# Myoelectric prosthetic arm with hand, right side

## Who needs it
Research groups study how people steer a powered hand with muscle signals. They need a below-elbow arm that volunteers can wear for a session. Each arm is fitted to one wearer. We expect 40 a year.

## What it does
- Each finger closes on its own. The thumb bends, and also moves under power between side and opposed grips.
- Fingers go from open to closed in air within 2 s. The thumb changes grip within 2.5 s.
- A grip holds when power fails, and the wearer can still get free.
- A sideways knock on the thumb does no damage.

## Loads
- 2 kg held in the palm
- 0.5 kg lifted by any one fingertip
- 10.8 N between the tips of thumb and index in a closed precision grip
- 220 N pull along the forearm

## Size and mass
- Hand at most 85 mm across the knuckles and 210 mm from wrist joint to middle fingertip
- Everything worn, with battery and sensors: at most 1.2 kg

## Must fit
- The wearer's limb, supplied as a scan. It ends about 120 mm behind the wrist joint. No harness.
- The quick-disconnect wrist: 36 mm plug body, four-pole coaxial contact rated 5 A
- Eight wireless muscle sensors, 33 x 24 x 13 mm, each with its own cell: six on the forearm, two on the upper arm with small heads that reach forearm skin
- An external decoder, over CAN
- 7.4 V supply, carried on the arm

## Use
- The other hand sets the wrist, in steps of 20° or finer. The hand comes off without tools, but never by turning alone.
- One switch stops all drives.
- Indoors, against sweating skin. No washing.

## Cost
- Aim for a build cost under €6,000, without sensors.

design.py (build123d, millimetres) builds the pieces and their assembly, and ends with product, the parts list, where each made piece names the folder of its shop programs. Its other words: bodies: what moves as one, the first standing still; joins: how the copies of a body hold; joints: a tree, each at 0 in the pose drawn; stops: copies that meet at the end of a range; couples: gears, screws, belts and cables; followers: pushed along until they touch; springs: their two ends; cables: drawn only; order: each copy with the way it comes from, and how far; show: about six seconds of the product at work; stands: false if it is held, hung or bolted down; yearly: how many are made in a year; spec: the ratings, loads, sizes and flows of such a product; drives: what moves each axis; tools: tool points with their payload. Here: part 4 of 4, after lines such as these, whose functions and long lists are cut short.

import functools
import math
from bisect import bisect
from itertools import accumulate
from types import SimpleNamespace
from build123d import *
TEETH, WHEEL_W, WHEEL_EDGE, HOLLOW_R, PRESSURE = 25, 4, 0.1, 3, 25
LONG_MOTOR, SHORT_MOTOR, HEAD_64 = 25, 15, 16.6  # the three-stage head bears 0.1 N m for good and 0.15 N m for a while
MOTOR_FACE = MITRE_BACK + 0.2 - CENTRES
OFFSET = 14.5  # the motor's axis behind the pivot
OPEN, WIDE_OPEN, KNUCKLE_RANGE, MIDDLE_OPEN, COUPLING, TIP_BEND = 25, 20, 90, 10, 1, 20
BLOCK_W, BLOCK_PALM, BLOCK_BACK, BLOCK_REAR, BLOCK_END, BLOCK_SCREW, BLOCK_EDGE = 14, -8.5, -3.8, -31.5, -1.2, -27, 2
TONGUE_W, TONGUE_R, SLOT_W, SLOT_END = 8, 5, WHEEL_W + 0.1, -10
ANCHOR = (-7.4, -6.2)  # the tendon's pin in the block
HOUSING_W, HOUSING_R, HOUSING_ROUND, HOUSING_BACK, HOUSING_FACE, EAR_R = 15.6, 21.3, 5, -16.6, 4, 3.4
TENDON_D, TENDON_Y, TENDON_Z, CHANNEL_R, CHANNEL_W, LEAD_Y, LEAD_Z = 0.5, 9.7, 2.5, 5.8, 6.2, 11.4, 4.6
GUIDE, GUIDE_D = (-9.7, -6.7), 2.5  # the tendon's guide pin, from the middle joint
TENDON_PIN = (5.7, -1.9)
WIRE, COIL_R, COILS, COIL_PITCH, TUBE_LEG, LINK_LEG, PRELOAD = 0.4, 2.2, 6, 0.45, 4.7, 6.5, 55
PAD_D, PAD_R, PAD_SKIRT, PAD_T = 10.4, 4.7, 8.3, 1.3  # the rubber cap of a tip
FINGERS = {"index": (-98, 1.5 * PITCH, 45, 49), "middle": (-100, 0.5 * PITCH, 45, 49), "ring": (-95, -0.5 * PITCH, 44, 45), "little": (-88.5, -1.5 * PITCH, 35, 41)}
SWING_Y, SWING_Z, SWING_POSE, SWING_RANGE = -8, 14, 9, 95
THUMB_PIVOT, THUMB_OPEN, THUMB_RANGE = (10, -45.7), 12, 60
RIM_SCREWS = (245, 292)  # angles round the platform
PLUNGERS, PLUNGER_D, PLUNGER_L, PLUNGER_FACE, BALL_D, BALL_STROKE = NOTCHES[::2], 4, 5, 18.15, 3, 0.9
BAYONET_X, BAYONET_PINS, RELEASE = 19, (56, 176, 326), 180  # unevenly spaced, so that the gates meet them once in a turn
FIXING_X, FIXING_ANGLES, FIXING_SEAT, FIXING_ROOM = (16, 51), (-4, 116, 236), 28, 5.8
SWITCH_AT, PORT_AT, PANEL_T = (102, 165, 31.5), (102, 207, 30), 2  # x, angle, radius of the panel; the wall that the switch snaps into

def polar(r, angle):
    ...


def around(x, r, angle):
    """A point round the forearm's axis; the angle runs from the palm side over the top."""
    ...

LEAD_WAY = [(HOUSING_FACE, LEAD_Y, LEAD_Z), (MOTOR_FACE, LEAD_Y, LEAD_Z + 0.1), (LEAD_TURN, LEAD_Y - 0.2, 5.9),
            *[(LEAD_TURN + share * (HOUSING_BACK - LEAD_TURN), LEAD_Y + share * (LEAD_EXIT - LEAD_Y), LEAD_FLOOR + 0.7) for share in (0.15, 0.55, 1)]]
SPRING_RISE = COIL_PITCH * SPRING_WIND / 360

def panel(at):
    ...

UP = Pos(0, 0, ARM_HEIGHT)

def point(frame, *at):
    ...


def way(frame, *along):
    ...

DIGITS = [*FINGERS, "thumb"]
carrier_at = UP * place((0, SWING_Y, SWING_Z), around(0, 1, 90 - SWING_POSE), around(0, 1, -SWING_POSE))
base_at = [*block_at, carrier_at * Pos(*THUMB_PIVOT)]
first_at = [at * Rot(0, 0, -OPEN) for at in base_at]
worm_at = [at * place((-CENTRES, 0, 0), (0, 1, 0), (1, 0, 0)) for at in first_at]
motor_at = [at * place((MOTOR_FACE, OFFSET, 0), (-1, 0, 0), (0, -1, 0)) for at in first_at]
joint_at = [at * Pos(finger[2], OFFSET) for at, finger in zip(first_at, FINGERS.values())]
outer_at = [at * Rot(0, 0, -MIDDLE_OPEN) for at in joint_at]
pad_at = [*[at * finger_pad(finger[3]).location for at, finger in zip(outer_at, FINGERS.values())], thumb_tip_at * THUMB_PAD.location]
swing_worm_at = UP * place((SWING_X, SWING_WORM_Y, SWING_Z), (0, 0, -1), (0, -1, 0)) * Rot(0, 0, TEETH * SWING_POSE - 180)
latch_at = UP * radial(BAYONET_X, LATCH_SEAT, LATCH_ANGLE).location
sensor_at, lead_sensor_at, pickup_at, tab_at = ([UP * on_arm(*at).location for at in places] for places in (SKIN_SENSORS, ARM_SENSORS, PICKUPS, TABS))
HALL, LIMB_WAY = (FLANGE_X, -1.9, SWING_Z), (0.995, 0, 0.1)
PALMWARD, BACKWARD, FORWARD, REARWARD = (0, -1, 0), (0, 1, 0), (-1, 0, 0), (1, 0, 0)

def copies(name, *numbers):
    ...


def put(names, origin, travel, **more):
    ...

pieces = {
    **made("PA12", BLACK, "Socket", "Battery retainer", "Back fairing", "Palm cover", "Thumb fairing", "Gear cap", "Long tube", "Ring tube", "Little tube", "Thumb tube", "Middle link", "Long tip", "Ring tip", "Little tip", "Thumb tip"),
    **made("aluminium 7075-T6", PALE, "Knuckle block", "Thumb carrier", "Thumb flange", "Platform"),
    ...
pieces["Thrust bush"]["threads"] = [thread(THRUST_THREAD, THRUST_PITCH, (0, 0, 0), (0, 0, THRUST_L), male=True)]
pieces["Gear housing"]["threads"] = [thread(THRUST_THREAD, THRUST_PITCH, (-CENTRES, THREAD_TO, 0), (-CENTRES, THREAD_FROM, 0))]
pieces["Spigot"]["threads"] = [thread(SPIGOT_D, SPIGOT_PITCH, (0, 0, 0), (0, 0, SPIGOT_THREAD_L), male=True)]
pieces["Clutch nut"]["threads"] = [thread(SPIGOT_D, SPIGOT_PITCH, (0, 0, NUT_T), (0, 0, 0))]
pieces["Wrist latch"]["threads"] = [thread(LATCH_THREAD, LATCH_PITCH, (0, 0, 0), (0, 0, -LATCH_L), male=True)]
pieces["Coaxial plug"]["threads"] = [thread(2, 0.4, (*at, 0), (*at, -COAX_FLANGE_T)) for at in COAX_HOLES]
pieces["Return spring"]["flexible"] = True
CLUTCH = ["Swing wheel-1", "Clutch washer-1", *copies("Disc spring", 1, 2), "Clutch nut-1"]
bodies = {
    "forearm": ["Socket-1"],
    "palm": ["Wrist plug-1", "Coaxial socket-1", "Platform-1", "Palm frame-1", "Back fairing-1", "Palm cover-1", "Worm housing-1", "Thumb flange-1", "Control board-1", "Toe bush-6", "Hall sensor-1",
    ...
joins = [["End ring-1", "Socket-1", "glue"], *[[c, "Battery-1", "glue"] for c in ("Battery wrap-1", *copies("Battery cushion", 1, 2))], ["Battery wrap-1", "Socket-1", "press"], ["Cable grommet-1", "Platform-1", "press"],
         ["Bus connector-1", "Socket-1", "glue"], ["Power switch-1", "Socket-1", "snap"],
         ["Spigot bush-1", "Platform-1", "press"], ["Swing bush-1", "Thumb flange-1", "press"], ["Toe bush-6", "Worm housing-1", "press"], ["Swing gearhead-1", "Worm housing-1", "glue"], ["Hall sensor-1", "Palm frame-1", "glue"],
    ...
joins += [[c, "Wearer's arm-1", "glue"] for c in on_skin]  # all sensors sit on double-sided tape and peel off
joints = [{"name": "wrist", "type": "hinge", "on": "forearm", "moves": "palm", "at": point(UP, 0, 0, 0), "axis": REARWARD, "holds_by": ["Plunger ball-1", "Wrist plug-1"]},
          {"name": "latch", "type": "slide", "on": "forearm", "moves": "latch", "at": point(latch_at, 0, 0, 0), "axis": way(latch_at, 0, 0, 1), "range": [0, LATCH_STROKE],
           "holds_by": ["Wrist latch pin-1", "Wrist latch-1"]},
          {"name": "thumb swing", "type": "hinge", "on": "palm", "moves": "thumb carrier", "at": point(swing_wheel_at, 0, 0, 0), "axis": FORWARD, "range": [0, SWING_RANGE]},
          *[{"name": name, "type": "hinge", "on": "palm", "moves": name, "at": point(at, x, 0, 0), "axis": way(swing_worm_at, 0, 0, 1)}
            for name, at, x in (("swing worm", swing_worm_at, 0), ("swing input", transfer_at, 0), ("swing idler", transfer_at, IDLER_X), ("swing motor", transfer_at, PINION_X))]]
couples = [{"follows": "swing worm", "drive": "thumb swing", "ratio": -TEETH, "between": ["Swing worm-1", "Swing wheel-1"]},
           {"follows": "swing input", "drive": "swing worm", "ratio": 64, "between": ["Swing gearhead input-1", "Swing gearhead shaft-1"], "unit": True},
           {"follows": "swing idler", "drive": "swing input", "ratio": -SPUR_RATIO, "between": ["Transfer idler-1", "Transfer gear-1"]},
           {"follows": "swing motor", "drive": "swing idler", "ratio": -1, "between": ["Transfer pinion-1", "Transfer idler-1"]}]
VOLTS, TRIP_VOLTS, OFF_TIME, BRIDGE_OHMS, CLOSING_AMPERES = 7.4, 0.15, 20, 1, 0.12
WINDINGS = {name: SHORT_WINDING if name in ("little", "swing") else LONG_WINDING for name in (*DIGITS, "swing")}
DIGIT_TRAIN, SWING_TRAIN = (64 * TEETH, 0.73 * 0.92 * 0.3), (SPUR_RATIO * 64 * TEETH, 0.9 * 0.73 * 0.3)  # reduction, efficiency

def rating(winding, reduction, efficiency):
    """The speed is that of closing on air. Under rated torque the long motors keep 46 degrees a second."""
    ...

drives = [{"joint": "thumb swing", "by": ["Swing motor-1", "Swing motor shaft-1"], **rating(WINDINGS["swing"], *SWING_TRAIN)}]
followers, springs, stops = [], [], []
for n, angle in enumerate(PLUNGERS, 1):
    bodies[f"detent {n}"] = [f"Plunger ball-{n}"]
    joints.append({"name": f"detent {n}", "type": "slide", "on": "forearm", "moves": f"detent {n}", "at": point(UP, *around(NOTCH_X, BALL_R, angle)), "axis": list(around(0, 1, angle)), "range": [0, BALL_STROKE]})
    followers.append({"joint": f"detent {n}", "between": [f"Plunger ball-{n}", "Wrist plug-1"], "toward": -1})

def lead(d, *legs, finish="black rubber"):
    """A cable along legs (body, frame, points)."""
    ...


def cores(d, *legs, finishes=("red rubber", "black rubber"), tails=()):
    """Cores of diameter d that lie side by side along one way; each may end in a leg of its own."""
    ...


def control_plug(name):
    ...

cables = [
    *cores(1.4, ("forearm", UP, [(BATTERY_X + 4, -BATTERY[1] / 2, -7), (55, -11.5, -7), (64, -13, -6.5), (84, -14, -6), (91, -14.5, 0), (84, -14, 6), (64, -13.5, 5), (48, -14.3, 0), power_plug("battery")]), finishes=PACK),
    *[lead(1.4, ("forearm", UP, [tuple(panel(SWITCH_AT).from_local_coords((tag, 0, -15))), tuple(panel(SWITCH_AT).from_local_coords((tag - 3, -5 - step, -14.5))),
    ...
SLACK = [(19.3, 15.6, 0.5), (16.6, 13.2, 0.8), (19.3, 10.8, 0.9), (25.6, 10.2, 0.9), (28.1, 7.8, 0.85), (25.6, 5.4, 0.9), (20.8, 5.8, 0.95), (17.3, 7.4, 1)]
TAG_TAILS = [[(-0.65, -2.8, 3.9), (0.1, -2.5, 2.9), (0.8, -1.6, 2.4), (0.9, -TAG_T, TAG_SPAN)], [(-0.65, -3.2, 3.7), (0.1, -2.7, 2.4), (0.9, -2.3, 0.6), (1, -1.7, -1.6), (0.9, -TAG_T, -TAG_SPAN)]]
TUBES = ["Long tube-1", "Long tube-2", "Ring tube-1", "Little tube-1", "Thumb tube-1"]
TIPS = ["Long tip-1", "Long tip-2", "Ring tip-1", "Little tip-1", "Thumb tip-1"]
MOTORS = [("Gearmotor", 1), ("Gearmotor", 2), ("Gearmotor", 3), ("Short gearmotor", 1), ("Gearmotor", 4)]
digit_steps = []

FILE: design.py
for k, digit in enumerate(DIGITS):
    n, first, base, tube, tip = k + 1, first_at[k], base_at[k], TUBES[k], TIPS[k]
    case, output = "{}-{}".format(*MOTORS[k]), "{} shaft-{}".format(*MOTORS[k])
    root, holder = ("thumb carrier", "Thumb carrier-1") if digit == "thumb" else ("palm", f"Knuckle block-{n}")
    bend, out, nail = way(first, 0, 0, -1), way(first, 1, 0, 0), way(first, 0, 1, 0)
    screws, rear_screws, ears = (copies(name, 2 * n - 1, 2 * n) for name in ("Tube screw", "Rear tube screw", "Knuckle bush"))
    bearing = [f"Hub bearing-{n}", f"Hub bearing inner ring-{n}"]
    bodies[digit] = [f"Gear housing-{n}", f"Gear cap-{n}", tube, case, f"Toe bush-{n}", f"Thrust bush-{n}", f"Lead grommet-{n}", bearing[0], *screws, *rear_screws, *ears]
    bodies[f"{digit} worm"] = [f"Worm-{n}", f"Mitre gear-{n}"]
    bodies[f"{digit} motor"] = [output, f"Motor mitre gear-{n}", bearing[1]]
    # Glues: silicone under the gear cap, which lifts for greasing; retaining compound on the gearhead, the motor's gear and its bearing; weak thread locker on the thrust bush.
    joins += [[f"Pivot pin-{n}", holder, "press"], [f"Lock pin-{n}", holder, "press"], [f"Gear cap-{n}", f"Gear housing-{n}", "glue"], [case, f"Gear housing-{n}", "glue"],
              [f"Mitre gear-{n}", f"Worm-{n}", "press"], [f"Motor mitre gear-{n}", output, "glue"], [bearing[1], f"Motor mitre gear-{n}", "glue"], [f"Tip pad-{n}", tip, "glue"],
              *[[c, f"Gear housing-{n}", "press"] for c in (f"Toe bush-{n}", f"Lead grommet-{n}", *ears)], [f"Thrust bush-{n}", f"Gear housing-{n}", "glue"]]
    reach = [THUMB_OPEN - OPEN, THUMB_OPEN - OPEN + THUMB_RANGE] if digit == "thumb" else [WIDE_OPEN - OPEN, KNUCKLE_RANGE]
    clear = {"after": {"thumb swing": SWING_RANGE}} if digit in ("middle", "ring") else {}  # the opposed thumb stands in their way
    joints += [{"name": digit, "type": "hinge", "on": root, "moves": digit, "at": point(first, 0, 0, 0), "axis": bend, "range": reach, **clear},
               {"name": f"{digit} worm", "type": "hinge", "on": digit, "moves": f"{digit} worm", "at": point(worm_at[k], 0, 0, 0), "axis": nail},
               {"name": f"{digit} motor", "type": "hinge", "on": digit, "moves": f"{digit} motor", "at": point(motor_at[k], 0, 0, 0), "axis": out}]
    couples += [{"follows": f"{digit} worm", "drive": digit, "ratio": TEETH, "between": [f"Worm-{n}", f"Worm wheel-{n}"]},
                {"follows": f"{digit} motor", "drive": f"{digit} worm", "ratio": 1, "between": [f"Motor mitre gear-{n}", f"Mitre gear-{n}"]}]
    stops += [{"joint": digit, "at": at, "between": [piece, holder]} for at, piece in zip(reach, (f"Gear housing-{n}", tube))]
    drives.append({"joint": digit, "by": [case, output], **rating(WINDINGS[digit], *DIGIT_TRAIN)})
    brushes = MOTOR_FACE + HEAD_64 + (SHORT_MOTOR if digit == "little" else LONG_MOTOR)
    inside = (digit, first, [*LEAD_WAY[::-1], *[(x, LEAD_Y, LEAD_Z) for x in (10, 18, brushes - 4.5, brushes - 2)]])
    to_tags = {"finishes": ["black rubber"] * 2, "tails": [(digit, first * Pos(brushes, OFFSET), tail) for tail in TAG_TAILS]}
    # A finger's wheel is pinned in its block first, on a slave pin. The thumb's goes in with the gearing, and its worm turns it until the lock pin enters.
    wheel_step, lock_step = put(f"Worm wheel-{n}", out, 20), put(f"Lock pin-{n}", way(first, 0, 0, 1), 15)
    gearing = [{"put": [f"Gear housing-{n}"]}, put(ears[0], bend, 8), put(ears[1], way(first, 0, 0, 1), 8), *[put(f"{name}-{n}", nail, 32) for name in ("Toe bush", "Worm", "Thrust bush", "Mitre gear")],
               *[wheel_step] * (digit == "thumb"), put(f"Lead grommet-{n}", out, 12),
               {"group": f"{digit} drive", "steps": [{"put": [f"Motor mitre gear-{n}"]}, put(bearing, out, 5), put([case, output], out, 10)]},
               put(f"@{digit} drive", out, 25), put(tube, out, 40), put(screws, out, 10), put(rear_screws, way(first, -1, 0, 0), 22), put(f"Gear cap-{n}", nail, 5)]
    if digit == "thumb":
        mounting = [put("@thumb gearing", way(first * Rot(0, 0, -reach[1]), 0, 1, 0), 30, turn={"at": point(first, 0, 0, 0), "axis": bend, "angle": reach[1]})]
    else:
        mounting = [wheel_step, lock_step, put(f"@{digit} gearing", way(first, *polar(1, 162), 0), 30)]
    spigot_steps = [put("Spigot-1", REARWARD, 15), put("Cross pin-1", bend, 15)] if digit == "thumb" else []
    steps = [{"put": [holder]}, *spigot_steps, {"group": f"{digit} gearing", "steps": gearing}, *mounting, put(f"Pivot pin-{n}", way(first, 0, 0, 1), 20)]
    if digit == "thumb":
        bodies[digit] += [tip, "Tip pad-5", *copies("Spring pin", 5, 6)]
        steps += [lock_step, put(tip, out, 15), put(copies("Spring pin", 5, 6), bend, 20)]
        cables.extend(cores(0.5, ("palm", UP, [control_plug("thumb"), (-46, 15.6, 20.6), (-40, 13, 21.8), (-42, 8, 23), (-48, 7.1, 21), (-49.5, 7.1, 17.5), (-46, 7.1, 15), (-39, 7.1, 17.5), (-33.5, 6.2, 20.5)]),
                            (root, carrier_at, [(-10, -31.5, 8.2), (-7.6, -34, 7.9), (-5.9, -36.6, 7.6)]), inside, **to_tags))
    else:
        outer, joint, end = outer_at[k], joint_at[k], f"{digit} tip"
        bushes = copies("Lug bush", 2 * n - 1, 2 * n)
        bodies[digit] += [f"Guide pin-{n}", f"Return spring-{n}", *bushes]
        bodies[end] = [f"Middle link-{n}", tip, f"Tip pad-{n}", f"Knurled pin-{n}", f"Spring pin-{n}", *copies("Tip screw", 2 * n - 1, 2 * n)]
        joins += [[f"Anchor pin-{n}", holder, "press"], [f"Guide pin-{n}", tube, "press"], [f"Knurled pin-{n}", f"Middle link-{n}", "press"], [f"Spring pin-{n}", f"Middle link-{n}", "press"],
                  *[[bush, tube, "glue"] for bush in bushes]]
        joints.append({"name": end, "type": "hinge", "on": digit, "moves": end, "at": point(outer, 0, 0, 0), "axis": bend, "range": [COUPLING * angle for angle in reach]})
        # The tendon has turned the middle joint about 1.09 times the knuckle at 50 degrees, and 90 for 90 at the end; taken as even
        couples.append({"follows": end, "drive": digit, "ratio": COUPLING, "cable": True})
        springs.append({"copy": f"Return spring-{n}", "from": [digit, point(joint, -TUBE_LEG, COIL_R, SPRING_RISE / 2)], "to": [end, point(outer, LINK_LEG, COIL_R, -SPRING_RISE / 2)]})
        (plug_x, plug_y, plug_z), side = control_plug(digit), FINGERS[digit][1] - LEAD_WAY[-1][2]
        loop = [(plug_x, plug_y, plug_z), (plug_x - 4, plug_y + 0.4, plug_z), *[(FINGERS[digit][0] + x, y, plug_z + share * (side - plug_z)) for x, y, share in SLACK]]
        cables.extend(cores(0.5, (root, UP, loop), inside, **to_tags))
        # The tendon is one loop of polyethylene cord, spliced to length on a jig, pre-stretched and hitched round both pins.
        # It winds onto the block's tongue, and is changed by drifting the two pins out; drawn as two strands
        for z in (-TENDON_Z, TENDON_Z):
            drum = [(*polar(TONGUE_R + 0.3, angle), 1.1 * z) for angle in (180, 150, 120, 100)]
            cables.append(lead(TENDON_D, (root, base, [(ANCHOR[0] - 1.2, ANCHOR[1] + 0.4, 0.5 * z), (ANCHOR[0] - 0.9, BLOCK_BACK + 0.5, 0.8 * z), (-6.2, -2.4, 1.1 * z), *drum]),
                               (digit, first, [(HOUSING_FACE, 8.3, z), (9, TENDON_Y, z), (13, TENDON_Y, z)]), (digit, joint, [(GUIDE[0] - 4, TENDON_Y - OFFSET, z), (GUIDE[0], -5.1, z)]),
                               (end, outer, [(TENDON_PIN[0], TENDON_PIN[1] - 1.25, z)]), finish="#8d8d88 plastic"))
        steps += [put(f"Anchor pin-{n}", way(first, 0, 0, 1), 20), put(f"Guide pin-{n}", bend, 15), put(bushes[0], bend, 8), put(bushes[1], way(first, 0, 0, 1), 8),
                  put(f"Return spring-{n}", out, 15), put(f"Middle link-{n}", way(outer, 1, 0, 0), 20), put(f"Knurled pin-{n}", bend, 20),
                  put(f"Spring pin-{n}", bend, 20), put(tip, way(outer, 1, 0, 0), 15), put(copies("Tip screw", 2 * n - 1, 2 * n), bend, 12)]
    digit_steps.append([*steps, put(f"Tip pad-{n}", way(pad_at[k], 0, 0, 1), 15)])

# Machine screws and the clutch nut go in with thread locker, and a worm stands on its toe while its gear is pressed on.
# Motor leads are soldered on before the tubes go over them, threaded before their plugs are fitted, and bedded in silicone in the housings' grooves. The wrist's lead is plugged in before the covers go on.
thumb_steps = [*digit_steps[4], put("Thumb fairing-1", REARWARD, 40), put("Fairing screw-1", way(carrier_at, -1, 0, 0), 10),
               *[put(c, REARWARD, 15) for c in CLUTCH], put("Swing pin-1", FORWARD, 10), put("Ring magnet-1", FORWARD, 12)]
UPWARD, DOWNWARD = (0, 0, 1), (0, 0, -1)
transfer_steps = [{"put": ["Transfer case-1"]}, put("Dowel-1", DOWNWARD, 10), put(["Swing gearhead-1", "Swing gearhead input-1", "Swing gearhead shaft-1"], UPWARD, 10), put(["Swing motor-1", "Swing motor shaft-1"], UPWARD, 10),
                  *[put(f"Transfer {name}-1", DOWNWARD, 10) for name in ("gear", "pinion", "idler", "lid")], put(copies("Lid screw", 1, 2), DOWNWARD, 10),
                  put("Thrust washer-1", UPWARD, 10), put("Swing worm-1", UPWARD, 10), put("Worm set screw-1", way(swing_worm_at, 1, 0, 0), 6)]
hand_steps = [
    {"put": ["Platform-1"]}, put("Spigot bush-1", FORWARD, 10),
    {"group": "thumb", "steps": thumb_steps}, put("@thumb", FORWARD, 12), put("Swing washer-1", REARWARD, 10), put("Spigot screw-1", REARWARD, 10),
    {"group": "swing drive", "steps": [{"put": ["Worm housing-1"]}, {"put": ["Toe bush-6"], "path": [[0, 0, -5], [-15, 0, 0]]}, {"group": "transfer", "steps": transfer_steps}, put("@transfer", DOWNWARD, 35)]},
    put("@swing drive", BACKWARD, 35), put(copies("Dowel sleeve", 3, 4), REARWARD, 10), put(copies("Frame screw", 7, 8), REARWARD, 15),
    {"group": "frame", "steps": [{"put": ["Palm frame-1"]}, put(["Hall sensor-1", *copies("Dowel", 2, 3)], PALMWARD, 10),
                                 {"group": "flange", "steps": [{"put": ["Thumb flange-1"]}, put("Swing bush-1", REARWARD, 10)]}, put("@flange", PALMWARD, 15), put(copies("Long screw", 1, 2), PALMWARD, 15)]},
    {"put": ["@frame"], "path": [[-6, 0, 0], [0, 40, 0]]}, put(copies("Dowel sleeve", 1, 2), REARWARD, 10), put(copies("Frame screw", 5, 6), REARWARD, 15),
    put("Palm strut-1", PALMWARD, 20), put("Frame screw-9", REARWARD, 15), put(copies("Frame screw", 10, 11), PALMWARD, 15),
    *[step for k, digit in enumerate(FINGERS) for step in ({"group": digit, "steps": digit_steps[k]}, put(f"@{digit}", PALMWARD, 40), put(f"Frame screw-{k + 1}", PALMWARD, 15))],
    put("Control board-1", BACKWARD, 20), put(copies("Short screw", 1, 2, 3, 4), BACKWARD, 10),
    put("Wrist plug-1", REARWARD, 10), put(copies("Plug screw", 1, 2, 3), REARWARD, 40), put(["Cable grommet-1", "Coaxial socket-1"], REARWARD, 40), put(copies("Short screw", 12, 13), REARWARD, 35),
    put("Back fairing-1", BACKWARD, 40), put(copies("Short screw", 5, 6), BACKWARD, 25), put("Cover screw-1", around(0, 1, RIM_SCREWS[0]), 10),
    put("Palm cover-1", PALMWARD, 20), put("Long screw-3", PALMWARD, 15), put("Cover screw-2", around(0, 1, RIM_SCREWS[1]), 10), put("Wrist washer-1", REARWARD, 30)]
order = [
    {"put": ["Wrist collar-1"]}, *[put([f"Spring plunger-{n}", f"Plunger ball-{n}"], around(0, 1, angle), 10) for n, angle in enumerate(PLUNGERS, 1)],
    *[put(f"Bayonet pin-{n}", around(0, 1, angle), 10) for n, angle in enumerate(BAYONET_PINS, 1)],
    {"group": "contacts", "steps": [{"put": ["Coaxial plug-1"]}, put("Power board-1", REARWARD, 10), put(copies("Short screw", 10, 11), REARWARD, 10)]},
    put("@contacts", REARWARD, 30), put(copies("Short screw", 7, 8, 9), REARWARD, 10),
    put("Adapter-1", FORWARD, 65), *[put(f"Adapter screw-{n}", around(0, 1, angle), 12) for n, angle in enumerate(FIXING_ANGLES, 1)],
    {"group": "socket", "steps": [{"put": ["Socket-1"]}, put("End ring-1", FORWARD, 20), put("Power switch-1", panel(SWITCH_AT).z_dir, 25), put("Bus connector-1", panel(PORT_AT).z_dir, 20),
                                  {"group": "battery", "steps": [{"put": ["Battery-1"]}, put("Battery wrap-1", REARWARD, 60), put("Battery cushion-1", FORWARD, 10), put("Battery cushion-2", REARWARD, 10)]},
                                  put("@battery", FORWARD, 80), put("Battery retainer-1", FORWARD, 10), put(copies("Short screw", 14, 15), FORWARD, 10)]},
    put("@socket", REARWARD, 25), *[put(f"Adapter screw-{n + 3}", around(0, 1, angle), 12) for n, angle in enumerate(FIXING_ANGLES, 1)],
    {"group": "hand", "steps": hand_steps},
    put("@hand", FORWARD, 30, turn={"at": point(UP, 0, 0, 0), "axis": REARWARD, "angle": RELEASE},
        aside={f"Plunger ball-{n}": list(around(0, 0.8, angle)) for n, angle in enumerate(PLUNGERS, 1)}),
    put(["Wrist latch-1", "Wrist latch pin-1"], way(latch_at, 0, 0, 1), 16),
    put("Wearer's arm-1", LIMB_WAY, 170),
    *[put(f"{name}-{n}", way(at, 0, 0, 1), 20) for name, places in (("Tape tab", tab_at), ("Pickup head", pickup_at), ("Muscle sensor", sensor_at), ("Lead sensor", lead_sensor_at)) for n, at in enumerate(places, 1)]]

PAD_TOUCH, PINCH = (PAD_R, 0, -3), 10.8  # thumb and index each bear the whole precision grip, which they reach at the current limit and hold on their worms
product = {
    "name": "Below-elbow myoelectric prosthesis with six-motor hand",
    "yearly": 40,  # research arms, each fitted to its wearer
    "pieces": pieces, "bodies": bodies, "joins": joins, "joints": joints, "stops": stops, "couples": couples, "followers": followers, "springs": springs, "drives": drives, "cables": cables, "order": order,
    # Working loads, estimated: 2 kg in the palm, and 0.5 kg lifted by any one tip, the little finger only near its current limit.
    "tools": [{"on": "Palm frame-1", "at": point(UP, -85, -25, 0), "payload_kg": 2}, *[{"on": tip, "at": point(at, *PAD_TOUCH), "payload_kg": 0.5} for tip, at in zip(TIPS, pad_at)]],
    "show": [{"move": {"thumb swing": 22, "index": 42, "thumb": 22}, "seconds": 0.8},  # precision grip
             {"move": {"index": 0, "thumb": -10}, "seconds": 0.7},
             {"move": {"thumb swing": 90}, "seconds": 1.6},
             {"move": {"middle": 80, "ring": 80, "little": 80}, "seconds": 1.2},  # pointing
             {"move": {"index": 51, "thumb swing": 40}, "seconds": 1.2},
             {"move": {"thumb": 44}, "seconds": 0.8},  # key grip
             {"move": {"wrist": -45}, "seconds": 0.6},  # turned by the other hand
             {"move": {"thumb": 0, "wrist": 0}, "seconds": 0.7},
             {"move": {"index": 0, "middle": 0, "ring": 0, "little": 0}, "seconds": 1.2},
             {"move": {"thumb swing": 0}, "seconds": 0.9}],
    "stands": False,
    # a digit's wheel is pinned solid. Two of its teeth share the load and yield at about 4 N m, or 160 N hooked 25 out
    "spec": {"grams": 960, "volts": VOLTS, "loads": [{"on": "Knuckle block-2", "newtons": 220, "way": FORWARD},
                                                     *[{"on": TIPS[k], "newtons": PINCH, "at": point(pad_at[k], *PAD_TOUCH), "way": way(pad_at[k], -1, 0, 0)} for k in (0, 4)]]},
}
